Glazing and building contractors move glass, machines and pallets from the kerb to where they are fitted: through doorways, over sills, along planks and up site ramps. Wheeled trolleys sink in or run away, and a forklift does not fit indoors. They need a radio-controlled, battery-powered tracked carrier with a flat deck. The deck must turn on the machine, so that a long load can travel lengthwise and be unloaded sideways.

The contractors own the carriers and pay for their repairs. Their own fitters must be able to change tracks, wheels, drives and batteries without lifting off the deck. The machines work in rain and mud, and charge overnight from a 230 V socket. Anyone beside the machine must be able to stop it, and it must then stand still on a ramp. About 150 will be built a year, to sell at about €15,000.

| Need | Target or limit |
|---|---|
| Payload, centred on the deck | 1,200 kg |
| Deck area | at least 1,100 x 700 mm |
| Deck height | at most 600 mm |
| Doorway to pass, deck lengthwise | 900 mm clear |
| Turn round on the spot, laden, on dry concrete | within 1,800 mm |
| Ramp, laden | climb and hold 20° |
| Speed, laden, on the level | at least 2 km/h |
| Clearance under the hull | at least 50 mm |
| Turning the laden deck, on the level | one person, at most 200 N; held lengthwise and crosswise |
| Lashing, on all four sides | 500 kg a point, 35 mm straps |
| Corner posts, supplied by the user | 50 x 50 mm tube to EN 10219 |
| Clear width between posts, at their widest | at least 850 mm |
| Laden travel on one charge, on the level | at least 1 hour |
| Mass | at most 550 kg |

---

**1. What the ground asks of the tracks**

I budget 400 kg for the machine, but size the drives for 1,660 kg laden (16.3 kN), in case it grows by 60 kg. The pieces already use up that reserve, so these sums must be redone once the deck brake and legs have a mass. The pitch radius is 152.8 mm, the length on the ground 930 mm and the gauge 590 mm. I assume a rolling drag of 8% and a friction of 0.8. Each side then needs:

- Level: 0.08 x 16,300 / 2 x 0.1528 = 100 N m.
- 20° ramp: 16,300 x sin 20° / 2 x 0.1528 = 426 N m, and about 520 with drag.
- Turn on the spot: 0.8 x 16,300 x 0.93 / 4 / 0.59 x 0.1528 = 785 N m, and about 880 with drag.

On a sill, one roller a side can carry half the machine: 8.1 kN.

**2. A narrow hull between two bought tracks**

The doorway sets the width. Two 160 mm rubber tracks stand 750 mm over their edges, which leaves 405 mm for the hull, with a gap of 12.5 mm on each side. The deck is 1,280 x 800 mm. With the lamp on one long edge it needs 825 mm of the doorway.

One motor with steering brakes would be cheaper, but cannot drive the tracks in opposite directions, so it cannot turn on the spot. I use two drives, with their motors inside the hull, tail to tail.

**3. Drives that come out sideways**

Each 2 kW motor gives 6.4 N m rated and 13.5 N m peak. Through a bought 90:1 planetary hub at 90% that is 518 and 1,090 N m, within the hub's 1,500 N m. An 8 N m spring-applied brake holds 8 x 90 = 720 N m, 1.7 times the ramp's pull.

At its rated 3,000 rpm the motor would drive at only 1.9 km/h; 2 km/h needs about 3,130 rpm. But the level asks for just 100 / 90 / 0.9 = 1.2 N m. I therefore order the motor for 3,450 rpm at 1.3 N m. At 0.96 m a turn of the sprocket, that is 3,450 / 90 x 0.96 x 60 = 2,200 m in an hour.

A sprocket held between two plates would load the frame evenly, but would trap the drive. Mine hangs outside a single 7.94 mm S355 plate, so the whole drive draws out sideways. The price is a twist: the peak pull of 7.1 kN acts 69 mm from the plate, which makes 490 N m. A rib on top, a gusset below and a sloping rear bulkhead close that end of the frame into a box.

**4. Rollers and tension that a fitter can reach**

Three rollers a side run on sealed 6205 bearings. Their axles enter slots from below, and each has one nut, outside. There is no suspension: it would add cost and height, and the speed is low.

The idler runs in a sliding fork, pushed by an M20 bolt behind a side cover. The fork goes back 35 mm to free the track, and out 12 mm as the track stretches. When the machine drives with its sprockets leading, the idler can see twice the peak pull, 14.3 kN, so the bolt bears on a 12.7 mm S355 bulkhead.

**5. Turning 1,200 kg by hand**

Payload and deck press down with about 12.7 kN. Sliding pads on a 320 mm circle, at a friction of 0.2, would need 0.2 x 12,700 x 0.16 = 406 N m, or 635 N at the deck's end. That fails. A ball slewing ring of the same race diameter needs about 0.003 x 12,700 x 0.32 = 12 N m plus the drag of its seals. It therefore needs no motor or gear, which saves money.

A spring-loaded pin enters a hoop on the roof at every quarter turn. With the load 100 mm off centre on a 20° cross slope, the pin holds 1,200 x 9.81 x sin 20° x 0.1 / 0.243 = 1.7 kN.

**6. From deck to tracks**

Three joists of 50.8 x 38.1 x 2.7 mm S355 tube cross the ring plate's 324 mm bore. If the whole payload stood on the middle of one, it would see 11,770 x 324 / 4 / 5,090 = 187 MPa. Under the roof, two ribs carry the ring's load to the walls, beside the pads that hold the track frames.

Lashing loops are welded to outriggers and to pads under the end sleeves, not to the thin skirt. The corner pockets sit on arms with three settings, 70 mm apart.

**7. Batteries on a drawer**

Lithium would save mass that the limit does not ask for, at a higher price. Two sealed 12 V, 115 Ah lead-acid blocks weigh 66 kg. They lie on an aluminium drawer in HDPE runners. It draws out 550 mm, which brings the rear block 7 mm past the hull's end. With the deck crosswise, both blocks lift straight up.

**8. Power, stopping and leads**

Current passes a 250 A fuse, the battery connector, the red 400 A stop switch and a contactor to two controllers. The key switch, stop switch, four stop buttons, charger interlock, radio stop and reset relay form one chain. When it opens, the drives lose power and the brakes close.

The stop switch alone would leave everyone away from the panel end with only the radio. So a red 40 mm stop button hangs under each deck edge and turns with the deck. The two at the sides sit in notches of the skirt, 2 mm inside the edge, where a door frame can't strike them. Yellow arrows on the skirt point to all four.

Most leads to the removable ends have service loops. Combs hold those that cross the batteries. A slip ring feeds the deck lamp and carries the buttons' circuit; if it loses contact there, the machine stops. The end covers close on sponge gaskets, and meshed vents and a roof collar let charging gas out.

**How each family is made at 150 a year**

- Hull, frames, covers and panel: laser-cut and folded steel, welded or screwed. No press tools to pay for.
- Deck skin and centre disc: punched and embossed on a turret press.
- Ring seat and ring plate: milled after welding, because weld distortion would otherwise reach the slewing ring.
- Deck frame, pads, rails and blocks: sawn tube and bar.
- Idlers: sand-cast ductile iron, then turned, which puts hub, web and rim in one piece.
- Rollers, axles and lock pin: turned C45.
- Sprockets: laser-cut 450 HB wear plate, with a turned bore.
- Track guides and drawer runners: HDPE stock.
- Bought: tracks, drives, slewing ring, bearings, batteries, panel fittings, and electrics other than the interlock board.

**Assembly**

1. Weld, machine and coat the hull, frames and deck.
2. Fit runners, equipment plate, combs and leads through the open ends.
3. Build the wheels into the frames; bolt the frames to the hull.
4. Bolt in the drives from outside; add sprockets, covers and tracks.
5. Slide in the battery drawer; close both ends.
6. Bolt on the slewing ring and deck; fit the lock, then the centre disc.

**Check against the brief**

| Target | Verdict |
|---|---|
| Payload 1,200 kg | To be tested on the first machine |
| Deck area | Met: 1,280 x 800 mm against 1,100 x 700 |
| Deck height | Met: 525 mm over the screw heads, of 600 allowed |
| 900 mm doorway | Met: 825 mm over the lamp |
| Turn within 1,800 mm | Room met: sweeps about 1,530 mm. Torque to be tested: about 880 N m needed, 1,090 peak |
| Climb 20° | To be tested: 520 N m needed, 518 rated. Short ramps use the peak; long ones depend on motor heat, which must be worked out with the deck brake and legs aboard. If it is too much, a stronger motor must be ordered |
| Hold 20° | Met: 720 N m against 426 |
| Speed | Met: 2.2 km/h against 2, at the 3,450 rpm and 1.3 N m that the motor is ordered for; the level takes 1.2 N m. At twice the assumed drag, a straight line to the rated 3,000 rpm at 6.4 N m still gives 2.1 km/h |
| Clearance | Met: 63 mm under the lip screws, where 50 is asked |
| Deck force, locking | Force to be tested: about 20 N plus seal drag; locks every 90° |
| Lashing | To be tested; the end loops' legs see 174 MPa in S355 |
| Posts | Width met: 966 mm clear between posts, against 850. Fit not yet assured: the pockets are 50.8 mm inside before paint, and a 50 mm post may be 0.5 mm over size. Paint and the pocket tube's own tolerance can take up the 0.3 mm left, so the pockets must be made wider inside before release |
| One hour's travel | To be tested: 60% of 2.76 kWh at about 1.1 kW gives 1.5 h |
| Overnight charge | To be tested: 115 Ah at 15 A is about 8 h, plus the tapering end |
| Mass | To be weighed: the pieces add up nearer 460 kg than the 400 budgeted, still under 550, but the deck brake and legs come on top |
| Service with the deck on | Met: tracks, wheels, drives and batteries come out sideways, endways or downward |
| Stop from beside the machine | Met: a stop button under each of the four deck edges, within reach however the deck stands, besides the knob on the control panel |
| Rain and mud | To be tested |
| Price | Not costed. Lead-acid blocks, the hand-turned deck, bought drives and untooled sheet steel serve it |

Trade-offs I accept, except where something must change:

- The worst frame weld should last about 165,000 pairs of laden left and right turns on the spot. That is an estimate, still to be tested.
- With the pin drawn, only friction holds the deck, so it must be turned on level ground. A spring-applied deck brake, released only while a lever is held, must hold about 800 N m: twice the 1,200 x 9.81 x sin 20° x 0.1 = 403 N m of a load 100 mm off centre, because it must also stop a swinging deck in the wet.
- With the deck crosswise, a full load centred about 490 mm off the middle would tip the machine. Fold-down legs under both deck ends must support it during loading and unloading; their strength and mass have to be worked out.
- A battery change means taking off the control panel and end plate, though both stay wired.

The model that follows doesn't yet have the deck brake or the legs. Both hold up its release, because people could be hurt without them.

design.py (build123d, millimetres) builds the pieces and their assembly, and ends with product, the parts list, where each made piece names the folder of its shop programs. Its other words: bodies: what moves as one, the first standing still; joins: how the copies of a body hold; joints: a tree, each at 0 in the pose drawn; stops: copies that meet at the end of a range; couples: gears, screws, belts and cables; rolls: how it runs on the floor; springs: their two ends; cables: drawn only; order: each copy with the way it comes from, and how far; show: about six seconds of the product at work; along: threaded on before the wire is fixed; carries: the load of its use; yearly: how many are made in a year; spec: the ratings, loads, sizes and flows of such a product; drives: what moves each axis; tools: tool points with their payload. Part 1 of 4:

FILE: design.py
"""Radio-controlled tracked carrier for 1200 kg, with a checker-plate deck that slews by hand."""

import math
from functools import cache

from build123d import *
from build123d.topology import SkipClean


X, Y, Z = Vector(1, 0, 0), Vector(0, 1, 0), Vector(0, 0, 1)
SIDES = (1, -1)  # right, left; also far end, panel end
BASE = (Align.CENTER, Align.CENTER, Align.MIN)
PITCH = {3: 0.5, 4: 0.7, 5: 0.8, 6: 1, 8: 1.25, 10: 1.5, 12: 1.75, 16: 2, 20: 2.5}
CLEAR = {3: 3.4, 4: 4.5, 5: 5.5, 6: 6.6, 8: 9, 10: 11, 12: 13.5, 16: 17, 20: 21}
CORE = {3: 2.5, 4: 3.3, 5: 4.2, 6: 5, 8: 6.8, 10: 8.5, 12: 10.2, 16: 14, 20: 17.5}
WELD_PILOT = {6: 8, 10: 12.5}  # the hole that centres a DIN 929 weld nut
SUNK = 2.24  # head of an ISO 10642 screw, in diameters
LEAD_IN = 1


def ring_of(count, circle, first=0):
    """Points at even steps on a bolt circle."""
    turns = [math.radians(first + 360 * k / count) for k in range(count)]
    return [(circle / 2 * math.cos(a), circle / 2 * math.sin(a)) for a in turns]


def corners(x, y):
    return [(i * x, j * y) for i in SIDES for j in SIDES]


def shifted(points, at):
    return [(x + at[0], y + at[1]) for x, y in points]


# Deck
DECK_L, DECK_W, DECK_TOP = 1280, 800, 517
SKIN_T, SKIN_R, SKIRT = 3.04, 3.2, 62
UNDER = DECK_TOP - SKIN_T
NOTCH_X, NOTCH_W, NOTCH_H = 352, 185, 21
DISC_D, DISC_T, DISC_GAP = 390, SKIN_T, 2
TREAD_PITCH, TREAD_L, TREAD_STUB, TREAD_W, TREAD_H = 44, 24, 10, 3.5, 1.5  # embossed, not rolled
TREAD_MARGIN, TREAD_FROM_BEND, SKIRT_TREAD = 7, 16, 38
POCKET, POCKET_WALL, POCKET_R, POCKET_GAP = 63.5, 6.35, 8, 2.5  # 50.8 inside, for a post of 50 x 50 to EN 10219
POCKET_FLOOR_T = 6.35  # its hole drains it, and takes an M12 screw that holds the post down
POCKET_X, POCKET_Y = (DECK_L - POCKET) / 2, (DECK_W - POCKET) / 2
CORNER = POCKET + POCKET_GAP
BEAM_W, BEAM_H, TUBE_WALL, TUBE_R = 50.8, 38.1, 2.7, 4.5
BEAM_IN = 200
BEAM_AT, BEAM_Z = BEAM_IN + BEAM_W / 2, UNDER - BEAM_H / 2
JOIST_X = (-86, 0, 86)  # under the centre disc, between the slewing ring's screws
SLEEVE, SLEEVE_L = 50.8, DECK_W - 2 * CORNER
SLEEVE_Z, SLEEVE_IN = UNDER - SLEEVE / 2, POCKET_X - SLEEVE / 2
ARM, ARM_L, ARM_STEP, ARM_STEPS = 44.45, 310, 70, 3
ARM_SCREW_Y, ARM_Z = 305, UNDER - TUBE_WALL - ARM / 2  # its screw draws the arm up against the sleeve
ARM_TRAVEL, ARM_STOP_AT, ARM_SLOT_W = ARM_STEP * (ARM_STEPS - 1), ARM_L - 15, 11  # a screw's head in a slot under the sleeve stops the arm
NUT_BAR_W, NUT_BAR_T, NUT_BAR_L = 19.05, 12.7, 190
LOOP_T, LOOP_W, LOOP_LEG, LOOP_BAR, LOOP_R, LOOP_LOW = 12.7, 74, 13, 12, 21, 426
LOOP_EYE, LOOP_TOP = DECK_TOP - SKIRT - LOOP_LOW, UNDER - 4 - LOOP_LOW  # behind the skirt a side loop runs up over the end of its outrigger
SIDE_LOOP_X, SIDE_LOOP_Y = (215, 489), DECK_W / 2 - SKIN_T - 0.5 - LOOP_T
OUTRIGGER_L = SIDE_LOOP_Y - BEAM_IN - BEAM_W
LOOP_PAD_W, LOOP_PAD_T, LOOP_PAD_L = 50.8, 6.35, 86  # spreads an end loop's load to both walls of the sleeve
END_LOOP_X, END_LOOP_Y, END_LOOP_H = 622, 242, UNDER - SLEEVE - LOOP_PAD_T - LOOP_LOW
LAMP_Z, LAMP_SCREW_X, LAMP_EAR, LAMP_HOLE = 468, 38, 6, 10
EDGE_STOP_D, EDGE_STOP_H, EDGE_STOP_COLLAR, EDGE_STOP_DEPTH = 40, 26, (29, 10), 44
EDGE_STOP_Y, EDGE_STOP_Z = 130, (450, 442)  # heights at the sides and at the ends, clear of the hull as the deck turns
SIDE_STOP_AT, END_STOP_AT = DECK_W / 2 - 28, DECK_L / 2 - 22  # at the ends, outside the path of the arms' stop screws
STOP_PLATE_W, STOP_PLATE_T, STOP_PLATE_LOW, STOP_NOTCH = 50, 3.42, 18, (60, 9)

# Slewing ring and its lock
SLEW_OD, SLEW_RACE, SLEW_ID, SLEW_RING_H, SLEW_STEP, SLEW_BALL = 380, 320, 260, 30, 5, 14
SLEW_INNER_HOLES, SLEW_OUTER_HOLES = ring_of(12, 284, 15), ring_of(12, 356, 15)
RING_PLATE_OD, RING_PLATE_ID, RING_PLATE_T, RING_PLATE_STOCK = 470, 324, 9.5, 12.7
RING_PLATE_Z = UNDER - BEAM_H - RING_PLATE_T
SLEW_Z = RING_PLATE_Z - SLEW_RING_H - SLEW_STEP
SEAT_OD, SEAT_ID, SEAT_T, SEAT_STOCK = 318, 248, 12, 15.88
REGISTER_PLAY = 0.1  # both seats are milled after welding, flat to 0.1, each with a register for its ring
SEAT_TOOLING, RING_TOOLING, SEAT_EAR = ring_of(4, 224, 45), ring_of(4, 420, 45), 32  # holes that locate them for welding, and hold them down on the mill
POST_D, POST_H, POST_TAP = 19.05, BEAM_H, 12
POSTS = [post for angle in (-30, 0, 30) for post in ring_of(2, 356, angle)]
INDEX_D, INDEX_T, INDEX_H, INDEX_HOLE = 496, 9.525, 44.45, 22
COLLAR_D, COLLAR_WALL, COLLAR_H = 101.6, 3, 38
DRAIN_D, DRAIN_Z, ROOF_VENT, ROOF_VENTS = 6, 4.5, 20, ring_of(8, 70)
PIN_D, PIN_HOLE, PIN_TRAVEL, PIN_TIP, PIN_TAPER, PIN_TAP = 22.225, 22.5, 20, 232, 5, 16
HANDLE_T, HANDLE_L, HANDLE_H = 7.94, 110, 24
PIN_L = DECK_L / 2 + 2.5 - PIN_TIP
STAY_AT, STAY_W, STAY_T = BEAM_IN + BEAM_W, 110, 12.7
LUG_W, LUG_T, LUG_HOLE, LUG_UNDER = 40, 6.35, 23, 18
ROLL_PIN_D, ROLL_PIN_L, SPRING_WASHER = 5, 32, (23, 36, 4)
ROLL_PINS = (STAY_AT + STAY_T + ROLL_PIN_D / 2, SLEEVE_IN - LUG_T - PIN_TRAVEL - ROLL_PIN_D / 2)
SPRING_WIRE, SPRING_OD, SPRING_COILS, SPRING_FREE, SPRING_FITTED = 2, 28, 8, 90, 60
SPRING_AT = STAY_AT + STAY_T + ROLL_PIN_D + SPRING_WASHER[2]
SLIP_BODY, SLIP_FLANGE, SLIP_FLANGE_T, SLIP_DEPTH, SLIP_SHAFT, SLIP_FLATS, SLIP_RISE = 22, 46, 2.4, 28, 12, 9, 24
SLIP_HOLES = ring_of(3, 35, 90)
CRANK_W, CRANK_T, CRANK_R, CRANK_TOP, CRANK_BACK, CRANK_TOE = 25, 2.28, 2.5, UNDER - BEAM_H, 20, 12
LAMP_LEAD_X, LAMP_LEAD_HOLE = JOIST_X[2] / 2, 8

# Hull
HULL_W, HULL_LOW = 405, 66
NEAR_Y, FAR_Y = -555, 565
HULL_L, HULL_Y = FAR_Y - NEAR_Y, (FAR_Y + NEAR_Y) / 2
ENDS = list(zip(SIDES, (FAR_Y, NEAR_Y)))
HULL_TOP = SLEW_Z - SEAT_T
LOCK_Z = HULL_TOP + INDEX_H / 2
SHELL_T, SHELL_R = 3.42, 6.5
WALL_X, ROOF_Z = HULL_W / 2 - SHELL_T, HULL_TOP - SHELL_T
NOSE_Z, NOSE_RUN = 136, 52
BELLY_Z, BELLY_T, BELLY_L = 70, 3.42, HULL_L - 110
FLOOR_Z = BELLY_Z + BELLY_T
RIB_Y, RIB_T, RIB_LEG, RIB_BEAM = 115, 9.53, 24, 45
END_FRAME_T, END_FRAME_R, SILL, BOND_AT = 6.35, 6.5, 16, (187, 262)
GASKET_W, GASKET_T, GASKET_GAP, GASKET_STOP = 15, 6, 4, (8.4, 12)  # spacers on the screws hold the sponge's squeeze to a third
END_T, END_R, END_GAP, LIP_L = 2.66, 3.2, 1, 34
END_FRAME_IN = END_T + GASKET_GAP
END_SCREWS = [(x, ROOF_Z - 14) for x in (-186.5, -62, 62, 186.5)]  # the middle two lie behind the panel
LIP_SCREW_IN, LIP_SCREW_X = 73, (-165, 0, 165)  # hexagon heads, for a spanner from the end
END_WINDOW_W, END_WINDOW_Z = 300, (286, 390)
COVER_RIB_X, COVER_RIB_Z = 164, (150, 386)
VENT_L, VENT_W, VENT_UP, VENTS = 80, 6, 14, [(x, v) for x in (-100, 0, 100) for v in (-8, 8)]  # in the far nose, out of the rain
MOTOR_HOLE = 138
PAD_W, PAD_H, PAD_T, PAD_Z = 63.5, 170, 15.875, 172
PAD_HOLES, PAD_DOWEL, DOWEL_D = [(s * 16, z) for s in SIDES for z in (6, 58)], (0, 32), 10

# Control housing: its outline as (depth from the end plate, height)
PANEL_W, PANEL_T, PANEL_R = 338, 1.9, 2
PANEL_GAP, PANEL_SEAL = 2, (5, 3)  # its rim is pressed a third into a sponge strip on the end plate
PANEL = [(PANEL_GAP, 413), (27, 413), (62, 310), (62, 204), (3.1, 163.3)]
RAIL_T, RAIL_W, RAIL_L, RAIL_Z = 6.35, 19.05, 196, 296
PANEL_SCREW_IN, PANEL_SCREW_Z = 10, (216, 376)
CUP_X, CUP_UP, CUP_D, CUP_WALL, CUP_DEPTH, CUP_HOLE = 99, 54, 101.6, 1.5, 20, 96
GAUGE_D, SWITCH_D, BUTTON_D, INLET_D = 52, 22, 12, 32
PANEL_FIT = 0.3
SELECTOR_UP, INDICATOR_UP, BUTTON_UP, KEY_Z = 80, 39, 13, 244
INDICATOR_CUT, INDICATOR_SCREW_X, INDICATOR_T = (52, 16), 35, 5
STOP_SCREWS = ring_of(2, 78, -17)
STOP_GASKET, STOP_RECESS = (20, 40, 2), 1.6

# Track, 160 x 60 x 47, and its wheels
TRACK_W, TRACK_PITCH, TRACK_LINKS, TEETH = 160, 60, 47, 16
TRACK_X = 750 / 2 - TRACK_W / 2
TRACK_RI, TRACK_RO, AXLE_Z = 146, 164, 181
TRACK_Y, WHEELBASE = 12, (TRACK_LINKS - TEETH) * TRACK_PITCH / 2
DRIVE_Y, IDLER_Y = TRACK_Y + WHEELBASE / 2, TRACK_Y - WHEELBASE / 2
HORN_H, HORN_GAP, HORN_W, TRACK_HOLE_W, TRACK_HOLE_L = 21, 28, 16, 24, 32
SPROCKET_T, TOOTH_ROOT, TOOTH_TIP, TOOTH_R = 15.88, 25, 12, 162
ROLLER_D, ROLLER_W, ROLLER_WAIST_D, ROLLER_WAIST_W, ROLLER_BORE = 100, 110, 55, 66, 44
ROLLER_Y, ROLLER_Z = (-168, 0, 168), AXLE_Z - TRACK_RI + ROLLER_D / 2
ROLLER_BEARING, ROLLER_SPAN, ROLLER_COLLAR = (25, 52, 15), 72, 31.75  # 6205
IDLER_RIM_W, IDLER_RIM_T, IDLER_WEB, IDLER_HUB_D, IDLER_W, IDLER_BORE = 24, 15, 10, 88, 80, 55
IDLER_HOLE, IDLER_HOLES = 50, ring_of(6, 172)
IDLER_BEARING, IDLER_SPAN, IDLER_COLLAR, IDLER_TAP = (30, 62, 16), 36, 38.1, 22  # 6206
CLIP_T, CLIP_GROOVE_W, CLIP_GROOVE = 2, 2.15, 1.5  # DIN 472
SEAT_PRESS, AXLE_PLAY = 0.015, 0.02  # M7 for the turning outer rings, between shoulder and circlip; g6 for the inner rings

# Track frame
INNER_T, OUTER_T, OUTER_R = 7.94, 6.35, 6.5
INNER_X = HULL_W / 2 + PAD_T
FRAME_X = INNER_X + INNER_T
FRAME_IN = 2 * (TRACK_X - FRAME_X)
OUTER_X = FRAME_X + FRAME_IN
FRAME_LOW, FRAME_TOP, FRAME_NOSE, FRAME_TAIL = 88, 274, -552, 310
NOSE_CUT = (50, 48), (42, 22)  # lower and upper corner of the side plate
WEB_Y, INNER_NOSE, INNER_LOW = (-285, 298), -496, 78
FOLD_FROM, FOLD_W = -492, 40  # beside the idler the top web runs on as a narrow flange
SLOT_PLAY, LOBE_LOW, LOBE_W = 0.5, 66, (44, 84)
WINDOW_Y, WINDOW_Z = (-156, 150), (163, 243)
COVER_Y, COVER_Z, COVER_T, COVER_R = (-215, 225), (140, 261), 1.9, 12
COVER_SCREWS, PLUG_AT, PLUG_D = [(-200, 200), (210, 200), (5, 151)], (5, 196), 32
BULKHEAD_T, BULKHEAD_LOW, BULKHEAD_Y = 12.7, 150, -170
REAR_T, REAR_R, REAR_Y, REAR_KNEE, REAR_SLOPE = 6.35, 8, 160, 175, 45  # beside the far pad's screws, then sloping over the last roller
REAR_FOOT = REAR_Y + (REAR_KNEE - FRAME_LOW) * math.tan(math.radians(REAR_SLOPE))
REAR_HOLE, REAR_HOLE_Z = 50, 228
DRIVE_RIB_T, DRIVE_RIB_W, DRIVE_RIB_Y = 9.525, 50.8, (225, 432)
GUSSET_FROM = REAR_FOOT - 9
GUSSET_T, GUSSET_W, GUSSET_TOE, GUSSET_Y, GUSSET_R = INNER_T, FRAME_IN + OUTER_T / 2, 20, (300, 325), 40  # from plate to plate, then cut back for the sprocket
FORK_T, FORK_H, FORK_PLAY, YOKE_T, YOKE_H = 12.7, 41, 0.5, 25.4, 38.1
FORK_TRAVEL, TAKE_UP = 35, 12  # back to change the track, out as it stretches
FORK_IN = FRAME_IN - 2 * (FORK_T + FORK_PLAY)
THRUST_Y = BULKHEAD_Y - 0.1
YOKE_Y = THRUST_Y - 3 - 18 - 10 - FORK_TRAVEL  # behind it: travel, jam nut, nut and washer
FORK_RAIL_T, FORK_RAIL_W, FORK_RAIL_L = 9.525, 25.4, 314  # on edge and back to the bulkhead, they carry the idler's side force
FORK_RAIL_Z = (FORK_H + FORK_RAIL_T) / 2 + FORK_PLAY
GUIDE_W, GUIDE_H, GUIDE_L, GUIDE_RAMP, GUIDE_SCREW_Y = 63.5, 31.75, 300, 50, (-90, 90)
ROLLER_STUD, ROLLER_FLATS, ROLLER_HEAD = 32, 16, 5
ROLLER_LAND, ROLLER_FLOAT = ROLLER_BEARING[0] - 0.4, 0.6  # inboard, a neck with two flats hooks into the inner plate, with this play each way

# Final drive, a bought planetary hub: stations along the axle, from the frame's inner plate outward
RATIO, DRIVE_BORE, SPIGOT_L, FLANGE_D, FLANGE_T, DRIVE_CIRCLE = 90, 140, 7, 200, 14, 180
SPINDLE_HOLES, SPROCKET_HOLES = ring_of(8, DRIVE_CIRCLE, 22.5), ring_of(8, DRIVE_CIRCLE)
POCKET_END, HUB_FROM, HUB_TO, HUB_WALL, HUB_FLANGE_T, SCALLOP = 3, 18, 136, 6, 14.5, 19
SEAL, HUB_BEARING, HUB_BEARING_AT = (110, 140, 10), (80, 110, 20), (28, 52)  # 32916
NUT_AT, NUT_D, NUT_T = HUB_BEARING_AT[1] + HUB_BEARING[2], 100, 6
SPROCKET_AT, SPROCKET_BORE, SPROCKET_WINDOWS = FRAME_IN / 2 - SPROCKET_T / 2, 160, 232
CAP_D, CAP_T, CAP_NOSE, CAP_HOLES = 60, 4, (16, 8), ring_of(2, 44)
PILOT_PLAY, CUT_PLAY = 0.05, 0.3  # in a machined bore, in a laser-cut one
MOTOR_D, MOTOR_L, MOTOR_HOLES, MOTOR_SHAFT, MOTOR_STUB, MOTOR_FLAT = 128, 140, ring_of(4, 115, 45), 19, 28, 54
MOTOR_STUDS, MOTOR_HALL = (12, 28, 44), 62
BRAKE_D, BRAKE_L, BRAKE_HOLES, BRAKE_HEX = 102, 36, ring_of(3, 88, 30), 16
ENCODER_D, ENCODER_L, ENCODER_HOLES = 44, 10, ring_of(2, 34)
MOTOR_AT = POCKET_END - MOTOR_L

# Battery drawer
RUNNER, RUNNER_X, RUNNER_Y, RUNNER_SEAT, RUNNER_GROOVE, RUNNER_TAP = 38.1, 109, (-490, 450), 19.05, (13, 10.5), 24
RUNNER_SCREW_X, RUNNER_SCREW_Y = 135, (-455, -165, 125, 415)
DRAWER_W, DRAWER_Y, DRAWER_T, DRAWER_TRAVEL = 242, (-510, 445), 9.53, 550
DRAWER_Z = FLOOR_Z + RUNNER_SEAT
DRAWER_TOP = DRAWER_Z + DRAWER_T
HAND_SLOT, HAND_SLOT_Y, DRAWER_WINDOWS = (110, 30), -481, [((-50, 50), (-350, -90)), ((-80, 80), (215, 405))]
DRAWER_LOCK, DRAWER_STOP = (84, -480), (0, 430)  # the tips of two screws: one stands in a block, one runs against a block
BLOCK_L, BLOCK_W, BLOCK_H = 40, 25.4, 15.875
BATTERY, BATTERY_AT, BATTERY_Y, BATTERY_POLE = (330, 172, 215), (0, -190), 92, (125, 57)
RISER_W, RISER_T, RISER_L = 50.8, 12.7, 340
PAN_T, PAN_R, PAN_H, PAN_PLAY = 1.9, 2, 26, 3  # the blocks may be 2 over size, and swell
BATTERY_PAD, BATTERY_R = (15, 4), 6  # a sponge strip round each block's foot takes up that play
BATTERY_Z = DRAWER_TOP + RISER_T + PAN_T
TIE_X, CLAMP_L, CLAMP_W, CLAMP_H, CLAMP_T = 80, 200, 60, 20, 2.66
SOCKET, SOCKET_LAP, SHROUD, SOCKET_AT, SOCKET_HOLES = (108, 70, 33), 34, 4, (0, -425), [(52, s * 14) for s in SIDES]
SOCKET_RISER_L = 150
FUSE_BAR, FUSE_REACH, FUSE_H = (24, 4), 40, 34

# Equipment plate and what stands on it
PLATE_W, PLATE_Y, PLATE_T = 340, (35, 400), 6.35
PLATE_FOOT_W, PLATE_FOOT_X, PLATE_SCREW_Y = 19.05, 160, (60, 190, 390)  # the feet lead the controllers' heat into the belly
PLATE_TOP = FLOOR_Z + RUNNER + PLATE_T
PLATE_SCREWS = [(s * PLATE_FOOT_X, y) for s in SIDES for y in PLATE_SCREW_Y]
COMB_X, COMB_Z, COMB_T, LANE_Z, COMB_SCREWS = (-143, 65), (353, 400), 5, 362, [(x, 389) for x in (-100, 25)]
LANES = {  # x, diameter
    "receiver": (-131, 5), "alarm": (-115, 4), "lamp": (-107, 4), "interlock": (-77, 4), "left enable": (-69, 4), "coil": (-61, 4), "right enable": (-53, 4),
    "board minus": (-45, 4), "minus": (12, 15), "main": (34, 15), "charge": (51, 6),
}
FOOT_T = 4
CONTROLLER_AT, CONTROLLER_HOLES, CONTROLLER_H = [(s * 108, 292) for s in SIDES], corners(40, 80), 50
CONTACTOR_AT, CONTACTOR_HOLES, CONTACTOR_H = (0, 275), [(0, s * 52) for s in SIDES], 104
MINUS_AT, MINUS_HOLES, MINUS_H = (0, 180), [(s * 72, 0) for s in SIDES], 30
RECEIVER_AT, RECEIVER_HOLES, RECEIVER_H = (-66, 85), corners(72, 36), 44
TERMINAL_H = 12

# On the end plate inside the control housing, and on the far cover, both seen from outside
BOARD_AT, BOARD, BOARD_HOLES, STANDOFF_H = (-88, 237), (140, 90, 1.6), corners(64, 39) + [(0, s * 39) for s in SIDES], 12
BOARD_PLUGS, PLUG = [(31, -35), (31, 35), (-31, 35)], (47, 8, 20)
BRANCH_AT, BRANCH_HOLES, BRANCH_H = (75, 240), [(s * 44, 0) for s in SIDES], 32
CHARGER, CHARGER_AT, CHARGER_HOLES = (210, 116, 62), (-50, 326), corners(92, 45)
INLET_AT, ANTENNA_AT, EARTH_AT, ALARM_AT = (118, 358), (135, 292), (85, 292), (72, 372)


# ---------------------------------------------------------------- sketches and features that many pieces share


def outline(points, radii=(), plane=Plane.XY):
    """A polygon; radii gives the fillet of each corner in turn."""
    with BuildSketch() as sketch:
        with BuildLine():
            Polyline(*points, close=True)
        make_face()
        for point, radius in zip(points, radii):
            if radius:
                fillet(sketch.vertices().sort_by_distance((*point, 0))[0], radius)
    face = sketch.face()
    return plane * (face if face.normal_at().Z > 0 else -face)


def section(points, radii=()):
    """The half section (radius, z) of a round piece."""
    return outline(points, radii, Plane.XZ)


def beside(points, t):
    """The polyline that runs t to the left of the given one."""
    ways = [(Vector(b) - Vector(a)).normalized() for a, b in zip(points, points[1:])]
    normals = [Z.cross(way) for way in ways]
    pairs = zip(normals[:1] + normals, normals + normals[-1:])
    return [tuple(Vector(p) + (m + n) * (t / (1 + m.dot(n))))[:2] for p, (m, n) in zip(points, pairs)]


def folded(points, t, r, plane):
    """The section of sheet whose outside follows the points, turning left at each bend."""
    bends = len(points) - 2
    return outline([*points, *beside(points, t)[::-1]], [0, *[r + t] * bends, 0, 0, *[r] * bends], plane)


def channel(width, depth, t, r, plane, way=1):
    """A U whose back lies on the plane's x axis; way -1 turns its legs down."""
    return folded([(-way * width / 2, way * depth), (-way * width / 2, 0), (way * width / 2, 0), (way * width / 2, way * depth)], t, r, plane)


def window(xs, ys, r, plane=Plane.XY):
    return outline([(xs[0], ys[0]), (xs[1], ys[0]), (xs[1], ys[1]), (xs[0], ys[1])], [r] * 4, plane)


def tube_section(w, h, wall, r):
    with BuildSketch() as sketch:
        RectangleRounded(w, h, r)
        RectangleRounded(w - 2 * wall, h - 2 * wall, r - wall, mode=Mode.SUBTRACT)
    return sketch.sketch


def rounds(points, d, z0, z1, plane=Plane.XY, mode=Mode.ADD):
    """Cylinders along the plane's normal, from z0 to z1."""
    with Locations(*[plane.location * Pos(x, y, min(z0, z1)) for x, y in points]):
        Cylinder(d / 2, abs(z1 - z0), align=BASE, mode=mode)


def holes(points, d, z0, z1, plane=Plane.XY):
    rounds(points, d, z0, z1, plane, Mode.SUBTRACT)


def blocks(points, w, h, z0, z1, plane=Plane.XY, mode=Mode.ADD):
    with Locations(*[plane.location * Pos(x, y, min(z0, z1)) for x, y in points]):
        Box(w, h, abs(z1 - z0), align=BASE, mode=mode)


def countersinks(points, size, top, depth):
    with Locations(*[(x, y, top) for x, y in points]):
        CounterSinkHole(CLEAR[size] / 2, SUNK * size / 2, depth, 90)


def blind_threads(points, size, depth, plane):
    """Tapped holes that go down from the plane; the drill runs three pitches further."""
    core, drilled = CORE[size] / 2, depth + 3 * PITCH[size]
    shape = section([(0, 0), (size / 2, 0), (size / 2, -depth), (core, -depth), (core, -drilled), (0, -drilled - 0.6 * core)])
    with Locations(*[plane.location * Pos(x, y) for x, y in points]):
        add(Solid.revolve(shape, 360, Axis.Z), mode=Mode.SUBTRACT)


def both_ends(half):
    """A half section that is symmetric about z = 0, from its upper half."""
    return half + [(r, -z) for r, z in half[::-1]]


O = [(0, 0)]
ACROSS = Plane.YZ  # x along the tracks, y up, normal to the right
FACING = Plane.XZ  # x to the right, y up, normal toward the panel end
SLOPE = Plane((0, -PANEL[2][0], PANEL[2][1]), x_dir=X, z_dir=(0, PANEL[2][1] - PANEL[1][1], PANEL[2][0] - PANEL[1][0]))
FRONT = FACING.offset(PANEL[2][0])
NOSE_DROP = NOSE_Z - BELLY_Z + END_T
NOSE = Plane((0, NOSE_RUN / 2, NOSE_Z - NOSE_DROP / 2), x_dir=X, z_dir=(0, -NOSE_DROP, -NOSE_RUN))
END_LINE = [(0, ROOF_Z - END_GAP), (0, NOSE_Z), (NOSE_RUN, BELLY_Z - END_T), (NOSE_RUN + LIP_L, BELLY_Z - END_T)]


# ---------------------------------------------------------------- hull


def make_hull_shell():
    with BuildPart() as part:
        extrude(channel(HULL_W, HULL_TOP - HULL_LOW, SHELL_T, SHELL_R, Plane((0, HULL_Y, HULL_TOP), X, -Y), -1), HULL_L / 2, both=True)
        for s, y in ENDS:
            nose = [(y, NOSE_Z), (y, HULL_LOW), (y - s * NOSE_RUN, HULL_LOW)]
            extrude(outline(nose, plane=ACROSS), HULL_W, both=True, mode=Mode.SUBTRACT)
        holes([(DRIVE_Y, AXLE_Z)], MOTOR_HOLE, -HULL_W, HULL_W, ACROSS)
        holes(O, SLIP_BODY + 0.5, ROOF_Z, HULL_TOP)
        holes(SLIP_HOLES, 3, ROOF_Z, HULL_TOP)
        holes(SLEW_INNER_HOLES, CLEAR[12], ROOF_Z, HULL_TOP)
        holes(ROOF_VENTS, ROOF_VENT, ROOF_Z, HULL_TOP)  # the charging gas leaves up the vent collar
    return part.part


LIP_SCREWS = [(x, y - s * LIP_SCREW_IN) for s, y in ENDS for x in LIP_SCREW_X]
RUNNER_SCREWS = [(s * RUNNER_SCREW_X, y) for s in SIDES for y in RUNNER_SCREW_Y]


def make_belly():
    with BuildPart() as part:
        blocks([(0, HULL_Y)], 2 * WALL_X, BELLY_L, 0, BELLY_T)
        holes(RUNNER_SCREWS + PLATE_SCREWS, CLEAR[6], 0, BELLY_T)
        holes(LIP_SCREWS, WELD_PILOT[6], 0, BELLY_T)
    return part.part


def make_hull_rib():
    inner, beam = WALL_X - RIB_LEG, ROOF_Z - RIB_BEAM
    points = [(WALL_X, ROOF_Z), (-WALL_X, ROOF_Z), (-WALL_X, FLOOR_Z), (-inner, FLOOR_Z), (-inner, beam), (inner, beam), (inner, FLOOR_Z), (WALL_X, FLOOR_Z)]
    with BuildPart() as part:
        extrude(outline(points, [SHELL_R, SHELL_R, 0, 0, 10, 10]), RIB_T)
        holes(COMB_SCREWS, 4, 0, RIB_T)
    return part.part


def end_band(depth, t, r, top, foot, half):
    """A plate t thick that follows an end cover depth behind its face, from top under the roof to foot up the nose from the belly."""
    sill = (FLOOR_Z - NOSE.origin.Z + END_FRAME_IN * NOSE.z_dir.Z) / NOSE.y_dir.Z
    toe = NOSE.from_local_coords((0, sill + foot, -depth))
    return Solid.extrude(folded([(depth, ROOF_Z - top), beside(END_LINE, depth)[1], (toe.Y, toe.Z)], t, r, ACROSS.offset(-half)), X * 2 * half)


def make_end_frame():
    """Closed all round and bent with the nose, so that the gasket has no gap."""
    section_of = (END_FRAME_IN, END_FRAME_T, END_FRAME_R)
    with BuildPart() as part:
        add(end_band(*section_of, 0, 0, WALL_X))
        fillet(part.edges().filter_by(Axis.Y).group_by(Axis.Z)[-1], SHELL_R)
        add(end_band(*section_of, RIB_LEG, SILL, WALL_X - RIB_LEG), mode=Mode.SUBTRACT)
        holes(END_SCREWS, 8, 0, -END_FRAME_IN - END_FRAME_T, FACING)
        holes([BOND_AT], 5, 0, -END_FRAME_IN - END_FRAME_T, FACING)
    return part.part


def make_end_gasket():
    section_of, inner = (END_FRAME_IN - GASKET_T, GASKET_T, END_FRAME_R + END_FRAME_T), END_GAP + GASKET_W
    with BuildPart() as part:
        add(end_band(*section_of, END_GAP, END_GAP, WALL_X - END_GAP))
        fillet(part.edges().filter_by(Axis.Y).group_by(Axis.Z)[-1], SHELL_R)
        add(end_band(*section_of, inner, inner, WALL_X - inner), mode=Mode.SUBTRACT)
        holes(END_SCREWS, GASKET_STOP[1] + 0.5, 0, -END_FRAME_IN, FACING)
    return part.part


def make_frame_pad():
    with BuildPart() as part:
        Box(PAD_W, PAD_H, PAD_T, align=BASE)
        holes(PAD_HOLES, 12, 0, PAD_T)
        holes([PAD_DOWEL], DOWEL_D, 0, PAD_T)
    return part.part


def make_ring_seat():
    bore, spigot = SEAT_ID / 2, (SLEW_ID - REGISTER_PLAY) / 2
    points = [(bore, 0), (SEAT_OD / 2, 0), (SEAT_OD / 2, SEAT_T), (spigot, SEAT_T), (spigot, SEAT_STOCK - LEAD_IN), (spigot - LEAD_IN, SEAT_STOCK), (bore, SEAT_STOCK)]
    with BuildPart() as part:
        revolve(section(points), Axis.Z)
        rounds(SEAT_TOOLING, SEAT_EAR, 0, SEAT_STOCK)
        holes(SEAT_TOOLING, CLEAR[8], 0, SEAT_STOCK)
        holes(SLEW_INNER_HOLES, 12, 0, SEAT_T)
        for plane in (ACROSS, FACING):
            holes([(0, DRAIN_Z)], DRAIN_D, -SEAT_OD, SEAT_OD, plane)
    return part.part


def make_vent_collar():
    """Keeps water off the roof's vents and the slip ring."""
    with BuildPart() as part:
        Cylinder(COLLAR_D / 2, COLLAR_H, align=BASE)
        Hole(COLLAR_D / 2 - COLLAR_WALL)
    return part.part


def make_index_ring():
    """A hoop on edge round the slewing ring, with a hole for the lock pin at every quarter turn."""
    with BuildPart() as part:
        Cylinder(INDEX_D / 2, INDEX_H, align=BASE)
        Hole(INDEX_D / 2 - INDEX_T)
        for plane in (ACROSS, FACING):
            holes([(0, INDEX_H / 2)], INDEX_HOLE, -INDEX_D, INDEX_D, plane)
    return part.part


def end_blank():
    """The plate that closes either end of the hull and runs down into its nose; its face is y = 0."""
    with BuildPart() as part:
        extrude(folded(END_LINE, END_T, END_R, ACROSS), WALL_X - END_GAP, both=True)
        fillet(part.edges().filter_by(Axis.Y).group_by(Axis.Z)[-1], SHELL_R)
        holes([(x, LIP_SCREW_IN) for x in LIP_SCREW_X], CLEAR[6], BELLY_Z - END_T, BELLY_Z)
        holes(END_SCREWS, CLEAR[8], 0, -END_T, FACING)
    return part.part


STANDOFFS, BRANCH_SCREWS = shifted(BOARD_HOLES, BOARD_AT), shifted(BRANCH_HOLES, BRANCH_AT)


def make_end_plate():
    with BuildPart() as part:
        add(end_blank())
        extrude(window((-END_WINDOW_W / 2, END_WINDOW_W / 2), END_WINDOW_Z, 12, FACING), -END_T, mode=Mode.SUBTRACT)
        holes(STANDOFFS, 3, 0, -END_T, FACING)
        holes(BRANCH_SCREWS, CLEAR[5], 0, -END_T, FACING)
    return part.part


def make_far_cover():
    with BuildPart() as part:
        add(end_blank())
        with BuildSketch(NOSE):
            with Locations(*shifted(VENTS, (0, VENT_UP))):
                SlotOverall(VENT_L, VENT_W)
        extrude(amount=-END_T, mode=Mode.SUBTRACT)
        holes([*shifted(CHARGER_HOLES, CHARGER_AT), EARTH_AT], CLEAR[5], 0, -END_T, FACING)
        holes([INLET_AT], INLET_D + PANEL_FIT, 0, -END_T, FACING)
        holes([ANTENNA_AT], BUTTON_D + PANEL_FIT, 0, -END_T, FACING)
        holes([ALARM_AT], SWITCH_D + PANEL_FIT, 0, -END_T, FACING)
    return part.part


def make_cover_rib():
    """Keeps the far cover's edge straight against its gasket, as the panel rails do at the other end."""
    with BuildPart() as part:
        Box(RAIL_W, COVER_RIB_Z[1] - COVER_RIB_Z[0], RAIL_T, align=BASE)
    return part.part


# ---------------------------------------------------------------- control housing

PANEL_LINE = [(-depth, z) for depth, z in PANEL]
CUPS = [(s * CUP_X, CUP_UP) for s in SIDES]
INDICATOR_SCREWS = [(s * INDICATOR_SCREW_X, INDICATOR_UP) for s in SIDES]


def make_panel():
    with BuildPart() as part:
        extrude(folded(PANEL_LINE, PANEL_T, PANEL_R, ACROSS), PANEL_W / 2, both=True)
        holes(CUPS, CUP_HOLE, 0, -PANEL_T, SLOPE)
        holes([(0, SELECTOR_UP)], SWITCH_D + PANEL_FIT, 0, -PANEL_T, SLOPE)
        holes([(0, BUTTON_UP)], BUTTON_D + PANEL_FIT, 0, -PANEL_T, SLOPE)
        holes(INDICATOR_SCREWS, CLEAR[3], 0, -PANEL_T, SLOPE)
        blocks([(0, INDICATOR_UP)], *INDICATOR_CUT, 0, -PANEL_T, SLOPE, Mode.SUBTRACT)
        holes([(0, KEY_Z)], SWITCH_D + PANEL_FIT, 0, -PANEL_T, FRONT)
    return part.part


def make_panel_cheek():
    inside = beside(PANEL_LINE, PANEL_T)
    with BuildPart() as part:
        extrude(outline([*inside[:-1], (-PANEL_GAP, inside[-1][1])], [0, PANEL_R, PANEL_R, PANEL_R]), PANEL_T)
        holes([(-PANEL_SCREW_IN, z) for z in PANEL_SCREW_Z], CLEAR[5], 0, PANEL_T)
    return part.part


def make_panel_gasket():
    width, t = PANEL_SEAL
    half, low, high = PANEL_W / 2 - PANEL_T, PANEL[-1][1] + 4, PANEL[0][1] - 3.5
    with BuildPart() as part:
        extrude(window((-half - width, half + width), (low - width, high + width), 0), t)
        extrude(window((-half, half), (low, high), 0), t, mode=Mode.SUBTRACT)
    return part.part


RAIL_TAPS = [(RAIL_W / 2 - PANEL_SCREW_IN, z - RAIL_Z) for z in PANEL_SCREW_Z]


def make_panel_rail():
    with BuildPart() as part:
        Box(RAIL_W, RAIL_L, RAIL_T, align=BASE)
        holes(RAIL_TAPS, 5, 0, RAIL_T)
    return part.part


def make_recess_ring():
    with BuildPart() as part:
        Cylinder(CUP_D / 2, CUP_DEPTH, align=BASE)
        Hole(CUP_D / 2 - CUP_WALL)
    return part.part


def make_gauge_floor():
    with BuildPart() as part:
        Cylinder(CUP_D / 2, PANEL_T, align=BASE)
        Hole((GAUGE_D + PANEL_FIT) / 2)
    return part.part


def make_stop_floor():
    with BuildPart() as part:
        Cylinder(CUP_D / 2, PANEL_T, align=BASE)
        Hole((SWITCH_D + PANEL_FIT) / 2)
        holes(STOP_SCREWS, CLEAR[5], 0, PANEL_T)
    return part.part


# ---------------------------------------------------------------- track frames: x along the track, y up

PAD_SCREWS = [hole for s in SIDES for hole in shifted(PAD_HOLES, (s * RIB_Y, PAD_Z))]
PAD_DOWELS = [(s * RIB_Y + PAD_DOWEL[0], PAD_Z + PAD_DOWEL[1]) for s in SIDES]
INNER_WINDOWS = [((-400, -250), (96, 134)), ((-62, 62), (130, 245)), ((185, 295), (160, 245))]


def axle_slots(t, width, seat):
    """Lobes with slots that take the roller axles from below; seat is the diameter that bears in the slot's end."""
    for y in ROLLER_Y:
        lobe = [(y + s * w / 2, z) for s, w, z in ((-1, LOBE_W[0], LOBE_LOW), (1, LOBE_W[0], LOBE_LOW), (1, LOBE_W[1], FRAME_LOW), (-1, LOBE_W[1], FRAME_LOW))]
        extrude(outline(lobe, [8, 8]), t)
    arch = Solid.make_cylinder(seat / 2, t) & Solid.make_box(width, seat, t).translate((-width / 2, 0, 0))
    add([Pos(y, ROLLER_Z) * arch for y in ROLLER_Y], mode=Mode.SUBTRACT)
    blocks([(y, (ROLLER_Z + LOBE_LOW) / 2) for y in ROLLER_Y], width, ROLLER_Z - LOBE_LOW, 0, t, mode=Mode.SUBTRACT)


def make_inner_plate():
    tail, crown = DRIVE_Y + AXLE_Z - INNER_LOW, 2 * AXLE_Z - INNER_LOW
    points = [(INNER_NOSE, INNER_LOW + 55), (INNER_NOSE + 70, INNER_LOW), (tail, INNER_LOW), (tail, crown), (WEB_Y[0] - 12, crown), (INNER_NOSE, AXLE_Z + 48)]
    with BuildPart() as part:
        extrude(outline(points, [12, 12, 100, 100, 40, 12]), INNER_T)
        for ys, zs in INNER_WINDOWS:
            extrude(window(ys, zs, 18), INNER_T, mode=Mode.SUBTRACT)
        axle_slots(INNER_T, ROLLER_FLATS + SLOT_PLAY, ROLLER_LAND + SLOT_PLAY)
        holes([(DRIVE_Y, AXLE_Z)], DRIVE_BORE + CUT_PLAY, 0, INNER_T)
        holes(shifted(SPINDLE_HOLES, (DRIVE_Y, AXLE_Z)), WELD_PILOT[10], 0, INNER_T)
        holes(PAD_SCREWS, CLEAR[12], 0, INNER_T)
        holes(PAD_DOWELS[:1], DOWEL_D + 0.1, 0, INNER_T)
        with BuildSketch(), Locations(PAD_DOWELS[1]):
            SlotOverall(DOWEL_D + 4, DOWEL_D + CUT_PLAY)  # takes up the scatter of the welded pads
        extrude(amount=INNER_T, mode=Mode.SUBTRACT)
    return part.part


def make_right_side_plate():
    (low_run, low_rise), (high_run, high_rise) = NOSE_CUT
    relief, root = 5, FRAME_TOP - OUTER_T - OUTER_R - 3
    points = [(FRAME_NOSE, FRAME_LOW + low_rise), (FRAME_NOSE + low_run, FRAME_LOW), (FRAME_TAIL, FRAME_LOW), (FRAME_TAIL, root), (FOLD_FROM - relief, root)]
    points += [(FOLD_FROM - relief, FRAME_TOP), (FRAME_NOSE + high_run, FRAME_TOP), (FRAME_NOSE, FRAME_TOP - high_rise)]
    web_plane = Plane((FOLD_FROM, 0, 0), x_dir=Y, z_dir=X)
    with BuildPart() as part:
        extrude(outline(points, [30, 30, 10, 4, 2, 3, 40, 30]), OUTER_T)
        extrude(folded([(FRAME_TOP, -FRAME_IN), (FRAME_TOP, OUTER_T), (root, OUTER_T)], OUTER_T, OUTER_R, web_plane), WEB_Y[1] - FOLD_FROM)
        extrude(window((FRAME_NOSE, WEB_Y[0]), (-2 * FRAME_IN, OUTER_T - FOLD_W), 30, Plane.XZ.offset(-FRAME_TOP)), OUTER_T, mode=Mode.SUBTRACT)
        extrude(window(WINDOW_Y, WINDOW_Z, 10), OUTER_T, mode=Mode.SUBTRACT)
        axle_slots(OUTER_T, 16 + SLOT_PLAY, 16 + SLOT_PLAY)
        holes(COVER_SCREWS, 6, 0, OUTER_T)
        holes([(y, -FRAME_IN / 2) for y in GUIDE_SCREW_Y], CLEAR[6], -FRAME_TOP, OUTER_T - FRAME_TOP, Plane.XZ)
    return part.part


def make_left_side_plate():
    with BuildPart() as part:
        add(make_right_side_plate())
        mirror(about=Plane.XY, mode=Mode.REPLACE)
    return part.part


def make_side_cover():
    with BuildPart() as part:
        extrude(window(COVER_Y, COVER_Z, COVER_R), COVER_T)
        holes(COVER_SCREWS, CLEAR[6], 0, COVER_T)
        holes([PLUG_AT], PLUG_D, 0, COVER_T)
    return part.part


def bulkhead_outline(low):
    half, top, cut = FRAME_IN / 2, FRAME_TOP - OUTER_T, OUTER_R + 2
    points = [(half, low), (half, top - cut), (half - cut, top)]
    return outline(points + [(-x, y) for x, y in points[::-1]])


def make_bulkhead():
    with BuildPart() as part:
        extrude(bulkhead_outline(BULKHEAD_LOW), BULKHEAD_T)
        holes([(0, AXLE_Z)], CLEAR[20], 0, BULKHEAD_T)
    return part.part


def make_rear_bulkhead():
    """Leads the sprocket's side force from the gusset up to the screws in the hull's pad."""
    line = [(0, FRAME_TOP - OUTER_T), (0, REAR_KNEE), (REAR_FOOT - REAR_Y, FRAME_LOW)]
    with BuildPart() as part:
        extrude(folded(line, REAR_T, REAR_R, Plane.ZY), FRAME_IN / 2, both=True)
        extrude(bulkhead_outline(FRAME_LOW), REAR_FOOT - REAR_Y + REAR_T, mode=Mode.INTERSECT)
        holes([(0, REAR_HOLE_Z)], REAR_HOLE, 0, REAR_T)
    return part.part


def make_drive_rib():
    """The track pulls beside the inner plate; this rib and the gusset below carry that moment into the frame."""
    with BuildPart() as part:
        Box(DRIVE_RIB_W, DRIVE_RIB_Y[1] - DRIVE_RIB_Y[0], DRIVE_RIB_T, align=BASE)
    return part.part


def make_drive_gusset():
    """Closes the frame's underside into a box, so that the sprocket's load cannot twist it; x runs outward from the inner plate."""
    root, toe = GUSSET_FROM, DRIVE_RIB_Y[1]
    points = [(0, root), (GUSSET_W, root), (GUSSET_W, GUSSET_Y[0]), (DRIVE_RIB_W, GUSSET_Y[1]), (GUSSET_TOE, toe), (0, toe)]
    with BuildPart() as part:
        extrude(outline(points, [0, 0, 0, GUSSET_R]), GUSSET_T / 2, both=True)
    return part.part


def make_fork_rail():
    with BuildPart() as part:
        Box(FORK_RAIL_L, FORK_RAIL_T, FORK_RAIL_W, align=BASE)
    return part.part


def make_fork_arm():
    nose = FORK_H / 2
    with BuildPart() as part:
        extrude(outline([(-nose, -nose), (-nose, nose), (YOKE_Y - IDLER_Y, nose), (YOKE_Y - IDLER_Y, -nose)], [14, 14]), FORK_T)
        countersinks(O, 12, FORK_T, FORK_T)
    return part.part


def make_fork_yoke():
    with BuildPart() as part:
        Box(FORK_IN, YOKE_H, YOKE_T, align=BASE)
        Hole(20 / 2)
    return part.part


def make_track_guide():
    run = GUIDE_H / 2 * math.tan(math.radians(GUIDE_RAMP))
    points = [(-GUIDE_L / 2 - run, 0), (GUIDE_L / 2 + run, 0), (GUIDE_L / 2 - run, GUIDE_H), (-GUIDE_L / 2 + run, GUIDE_H)]
    with BuildPart() as part:
        extrude(outline(points, plane=ACROSS), GUIDE_W / 2, both=True)
        countersinks([(0, y) for y in GUIDE_SCREW_Y], 6, GUIDE_H, GUIDE_H)
    return part.part


# ---------------------------------------------------------------- rollers, idlers and sprockets: z along the axle


def bearing_bore(bearing, span, bore, width):
    """From the middle to one face: shoulder, bearing seat, circlip groove and lead-in."""
    seat, clip, face = (bearing[1] - SEAT_PRESS) / 2, span / 2 + bearing[2], width / 2
    root = bearing[1] / 2 + CLIP_GROOVE
    groove = [(seat, clip), (root, clip), (root, clip + CLIP_GROOVE_W), (seat, clip + CLIP_GROOVE_W)]
    return [(bore / 2, span / 2), (seat, span / 2), *groove, (seat, face - LEAD_IN), (seat + LEAD_IN, face)]


def make_roller():
    r, face, waist = ROLLER_D / 2, ROLLER_W / 2, ROLLER_WAIST_W / 2
    outside = [(r - 2, face), (r, face - 2), (r, waist), (ROLLER_WAIST_D / 2, waist)]
    with BuildPart() as part:
        revolve(section(both_ends(bearing_bore(ROLLER_BEARING, ROLLER_SPAN, ROLLER_BORE, ROLLER_W) + outside)), Axis.Z)
    return part.part


def axle_end(bearing, span, collar, shoulder):
    """From the collar outward: bearing seat, then a land that the bearing slides over."""
    seat, end = (bearing[0] - AXLE_PLAY) / 2, span / 2 + bearing[2]
    land = bearing[0] / 2 - 0.2
    return [(collar / 2, span / 2), (seat, span / 2), (seat, end), (land, end + 1), (land, shoulder - 0.5), (land - 0.5, shoulder)]


def roller_axle_ends():
    """Inboard, a plain land that runs through the inner plate; outboard, a stud."""
    shoulder, seat = FRAME_IN / 2, (ROLLER_BEARING, ROLLER_SPAN, ROLLER_COLLAR)
    head, tip = shoulder + INNER_T + ROLLER_FLOAT + ROLLER_HEAD, shoulder + ROLLER_STUD
    return axle_end(*seat, head) + [(0, head)], axle_end(*seat, shoulder) + [(8, shoulder), (8, tip - 1.5), (6.5, tip), (0, tip)]


ROLLER_NECK = (-FRAME_IN / 2 - INNER_T - ROLLER_FLOAT, -FRAME_IN / 2 + ROLLER_FLOAT)


def make_roller_axle():
    inboard, outboard = roller_axle_ends()
    with BuildPart() as part:
        revolve(section(outboard + [(r, -z) for r, z in inboard[::-1]]), Axis.Z)
        blocks([(s * ROLLER_FLATS, 0) for s in SIDES], ROLLER_FLATS, ROLLER_COLLAR, *ROLLER_NECK, mode=Mode.SUBTRACT)
    return part.part


def idler_outside():
    """Hub, web and rim of one half, with the draft of the casting; and the fillet of each corner."""
    hub, rim, web, side = IDLER_HUB_D / 2, TRACK_RI - IDLER_RIM_T, IDLER_WEB / 2, IDLER_RIM_W / 2
    return [(hub - 1.5, IDLER_W / 2), (hub, web), (rim, web), (rim + 2, side), (TRACK_RI - 3, side), (TRACK_RI, side - 3)], [0, 6, 4, 0, 0, 0]


def make_idler():
    bore = bearing_bore(IDLER_BEARING, IDLER_SPAN, IDLER_BORE, IDLER_W)
    outside, radii = idler_outside()
    radii = [0] * len(bore) + radii
    with BuildPart() as part:
        revolve(section(both_ends(bore + outside), radii + radii[::-1]), Axis.Z)
        holes(IDLER_HOLES, IDLER_HOLE, -IDLER_W, IDLER_W)
    return part.part


def make_idler_axle():
    with BuildPart() as part:
        revolve(section(both_ends(axle_end(IDLER_BEARING, IDLER_SPAN, IDLER_COLLAR, FORK_IN / 2) + [(0, FORK_IN / 2)])), Axis.Z)
        for s in SIDES:
            blind_threads(O, 12, IDLER_TAP, Plane(Z * (s * FORK_IN / 2), z_dir=Z * s))
    return part.part


def make_sprocket():
    foot = math.sqrt(TRACK_RI**2 - (TOOTH_ROOT / 2) ** 2)
    tooth = outline([(foot, -TOOTH_ROOT / 2), (TOOTH_R, -TOOTH_TIP / 2), (TOOTH_R, TOOTH_TIP / 2), (foot, TOOTH_ROOT / 2)], [0, 4, 4])
    with BuildPart() as part:
        with BuildSketch():
            Circle(TRACK_RI)
            with PolarLocations(0, TEETH):
                add(tooth)
            Circle(SPROCKET_BORE / 2, mode=Mode.SUBTRACT)
            with PolarLocations(SPROCKET_WINDOWS / 2, TEETH // 2):
                SlotOverall(64, 24, rotation=90, mode=Mode.SUBTRACT)
        extrude(amount=SPROCKET_T)
        chamfer([edge for edge in part.edges().filter_by(GeomType.CIRCLE) if edge.is_closed], LEAD_IN)
        holes(SPROCKET_HOLES, CLEAR[10], 0, SPROCKET_T)
    return part.part


# ---------------------------------------------------------------- deck: z = 0 is its top face

ARM_SCREWS = corners(POCKET_X, ARM_SCREW_Y)
LONG_SKIRTS = [Plane(Y * (s * DECK_W / 2), x_dir=X * -s, z_dir=Y * s) for s in SIDES]
SHORT_SKIRTS = [Plane(X * (s * DECK_L / 2), x_dir=Y * s, z_dir=X * s) for s in SIDES]
LAMP_SCREWS = [(s * LAMP_SCREW_X, LAMP_Z - DECK_TOP) for s in SIDES]

def tread(fits):
    """The lugs (x, y, angle, length) of the pattern whose foot lies where fits allows; one that doesn't fit is shortened."""
    lugs, step = [], TREAD_PITCH / 2
    for i in range(-int(DECK_L / 2 / step), int(DECK_L / 2 / step) + 1):
        for j in range(-int(DECK_W / 2 / step), int(DECK_W / 2 / step) + 1):
            if (i + j) % 2:
                continue
            angle, slide = (45, -45)[i % 2], (TREAD_L - TREAD_STUB) / 2
            way = X.rotate(Axis.Z, angle)
            for length, shift in ((TREAD_L, 0), (TREAD_STUB, slide), (TREAD_STUB, -slide)):
                middle = Vector(i * step, j * step) + way * shift
                foot = [middle + way * (u * (length / 2 + TREAD_H)) + Z.cross(way) * (v * (TREAD_W / 2 + TREAD_H)) for u in (-1, -0.5, 0, 0.5, 1) for v in SIDES]
                if all(fits(p.X, p.Y) for p in foot):
                    lugs.append((middle.X, middle.Y, angle, length))
                    break
    return lugs


def skin_tread():
    def fits(x, y):
        to_x, to_y = DECK_L / 2 - abs(x), DECK_W / 2 - abs(y)
        clear = min(to_x, to_y) > TREAD_FROM_BEND and max(to_x, to_y) > CORNER + TREAD_MARGIN
        return clear and math.hypot(x, y) > DISC_D / 2 + DISC_GAP + TREAD_MARGIN and math.hypot(abs(x) - POCKET_X, abs(y) - ARM_SCREW_Y) > 11

    return tread(fits)


def disc_tread():
    return tread(lambda x, y: math.hypot(x, y) < DISC_D / 2 - TREAD_MARGIN and min(math.dist((x, y), post) for post in POSTS) > 11)


def skirt_tread():
    """For each skirt, its plane and its row of lugs, with a short one across between each two; notches and lamp stay plain."""
    reach, rows = TREAD_PITCH / 2 - 4, []
    for plane, length in [*((p, DECK_L) for p in LONG_SKIRTS), *((p, DECK_W) for p in SHORT_SKIRTS)]:
        count = int((length / 2 - CORNER - reach) / TREAD_PITCH)
        spots = [k * TREAD_PITCH for k in range(-count, count + 1)]
        if length == DECK_L:
            spots = [u for u in spots if abs(abs(u) - NOTCH_X) > NOTCH_W / 2 + reach]
        if plane.z_dir == -Y:
            spots = [u for u in spots if abs(u) > TREAD_PITCH]
        across = [(u + TREAD_PITCH / 2, -SKIRT_TREAD, -45, TREAD_STUB) for u in spots if u + TREAD_PITCH in spots]
        rows.append((plane, [(u, -SKIRT_TREAD, 45, TREAD_L) for u in spots] + across))
    return rows


@cache
def tread_lug(length):
    return Solid.make_loft([Wire.make_rect(length + 2 * grow, TREAD_W + 2 * grow, Plane.XY.offset(TREAD_H - grow)) for grow in (TREAD_H, 0)], ruled=True)


def embossed(sheet, rows, t):
    """The sheet with its lugs raised on the outside, and hollow behind."""
    lugs = lambda sink: [plane.location * Location((x, y, -sink), angle) * tread_lug(length) for plane, row in rows for x, y, angle, length in row]
    with SkipClean(), BuildPart() as part:
        add(sheet)
        add(Compound(lugs(0)), clean=False)
        add(Compound(lugs(t)), clean=False, mode=Mode.SUBTRACT)
    return part.part


def skin_blank():
    with BuildPart() as part:
        extrude(channel(DECK_W, SKIRT, SKIN_T, SKIN_R, ACROSS, -1), DECK_L / 2 - CORNER, both=True)
        extrude(channel(DECK_L, SKIRT, SKIN_T, SKIN_R, FACING, -1), DECK_W / 2 - CORNER, both=True)
        blocks([(s * NOTCH_X, NOTCH_H / 2 - SKIRT) for s in SIDES], NOTCH_W, NOTCH_H, -DECK_W, DECK_W, FACING, Mode.SUBTRACT)
        blocks([(EDGE_STOP_Y, STOP_NOTCH[1] / 2 - SKIRT)], *STOP_NOTCH, -DECK_L, DECK_L, ACROSS, Mode.SUBTRACT)
        holes(O, DISC_D + 2 * DISC_GAP, 0, -SKIN_T)
        holes(ARM_SCREWS, CLEAR[8], 0, -SKIN_T)
        holes([(0, LAMP_Z - DECK_TOP)], LAMP_HOLE, 0, -SKIN_T, LONG_SKIRTS[1])
        holes(LAMP_SCREWS, CLEAR[4], 0, -SKIN_T, LONG_SKIRTS[1])
    return part.part


def make_deck_skin():
    return embossed(skin_blank(), [(Plane.XY, skin_tread()), *skirt_tread()], SKIN_T)


def make_centre_disc():
    with BuildPart() as part:
        rounds(O, DISC_D, -DISC_T, 0)
        countersinks(POSTS, 4, 0, DISC_T)
    return embossed(part.part, [(Plane.XY, disc_tread())], DISC_T)


def make_long_beam():
    with BuildPart() as part:
        extrude(tube_section(BEAM_W, BEAM_H, TUBE_WALL, TUBE_R), SLEEVE_IN, both=True)
        holes([(0, LAMP_LEAD_X)], LAMP_LEAD_HOLE, -BEAM_W, BEAM_W, Plane.YZ)
    return part.part


def make_cross_beam():
    with BuildPart() as part:
        extrude(tube_section(BEAM_W, BEAM_H, TUBE_WALL, TUBE_R), BEAM_IN, both=True)
    return part.part


def make_outrigger():
    with BuildPart() as part:
        extrude(tube_section(BEAM_W, BEAM_H, TUBE_WALL, TUBE_R), OUTRIGGER_L)
    return part.part


ARM_SLOT_Y = POCKET_Y - POCKET / 2 - ARM_STOP_AT + ARM_TRAVEL / 2


def make_arm_sleeve():
    with BuildPart() as part:
        extrude(tube_section(SLEEVE, SLEEVE, TUBE_WALL, TUBE_R), SLEEVE_L / 2, both=True)
        holes([(0, s * ARM_SCREW_Y) for s in SIDES], CLEAR[8], -SLEEVE, 0, Plane.XZ)
        with BuildSketch(Plane.XZ.offset(SLEEVE / 2)), Locations([(0, s * ARM_SLOT_Y) for s in SIDES]):
            SlotCenterToCenter(ARM_TRAVEL, ARM_SLOT_W, rotation=90)
        extrude(amount=-TUBE_WALL, mode=Mode.SUBTRACT)
    return part.part


ARM_HOLES = [POCKET_Y - POCKET / 2 - ARM_SCREW_Y + k * ARM_STEP for k in range(ARM_STEPS)]


def make_pocket_arm():
    with BuildPart() as part:
        extrude(tube_section(ARM, ARM, TUBE_WALL, TUBE_R), ARM_L)
        holes([(0, z) for z in ARM_HOLES], CLEAR[8], -ARM, 0, Plane.XZ)
        holes([(0, ARM_STOP_AT)], 6, 0, ARM, Plane.XZ)
    return part.part


def make_arm_nut_bar():
    with BuildPart() as part:
        Box(NUT_BAR_W, NUT_BAR_L, NUT_BAR_T, align=(Align.CENTER, Align.MIN, Align.MIN))
        holes([(0, y) for y in ARM_HOLES], 8, 0, NUT_BAR_T)
    return part.part


def make_corner_pocket():
    with BuildPart() as part:
        extrude(tube_section(POCKET, POCKET, POCKET_WALL, POCKET_R), POCKET)
    return part.part


def make_pocket_floor():
    inside = POCKET - 2 * POCKET_WALL
    with BuildPart() as part:
        with BuildSketch():
            RectangleRounded(inside, inside, 3)
        extrude(amount=POCKET_FLOOR_T)
        Hole(CLEAR[12] / 2)
    return part.part


def make_side_loop():
    half, eye, neck = LOOP_W / 2, LOOP_W / 2 - LOOP_LEG, BEAM_W / 2
    points = [(-half, 0), (half, 0), (half, LOOP_EYE + 6), (neck, LOOP_TOP - BEAM_H + 4), (neck, LOOP_TOP)]
    with BuildPart() as part:
        extrude(outline(points + [(-x, y) for x, y in points[:1:-1]], [LOOP_R, LOOP_R]), LOOP_T)
        extrude(outline([(-eye, LOOP_BAR), (eye, LOOP_BAR), (eye, LOOP_EYE), (-eye, LOOP_EYE)], [LOOP_R - LOOP_LEG] * 2 + [4] * 2), LOOP_T, mode=Mode.SUBTRACT)
    return part.part
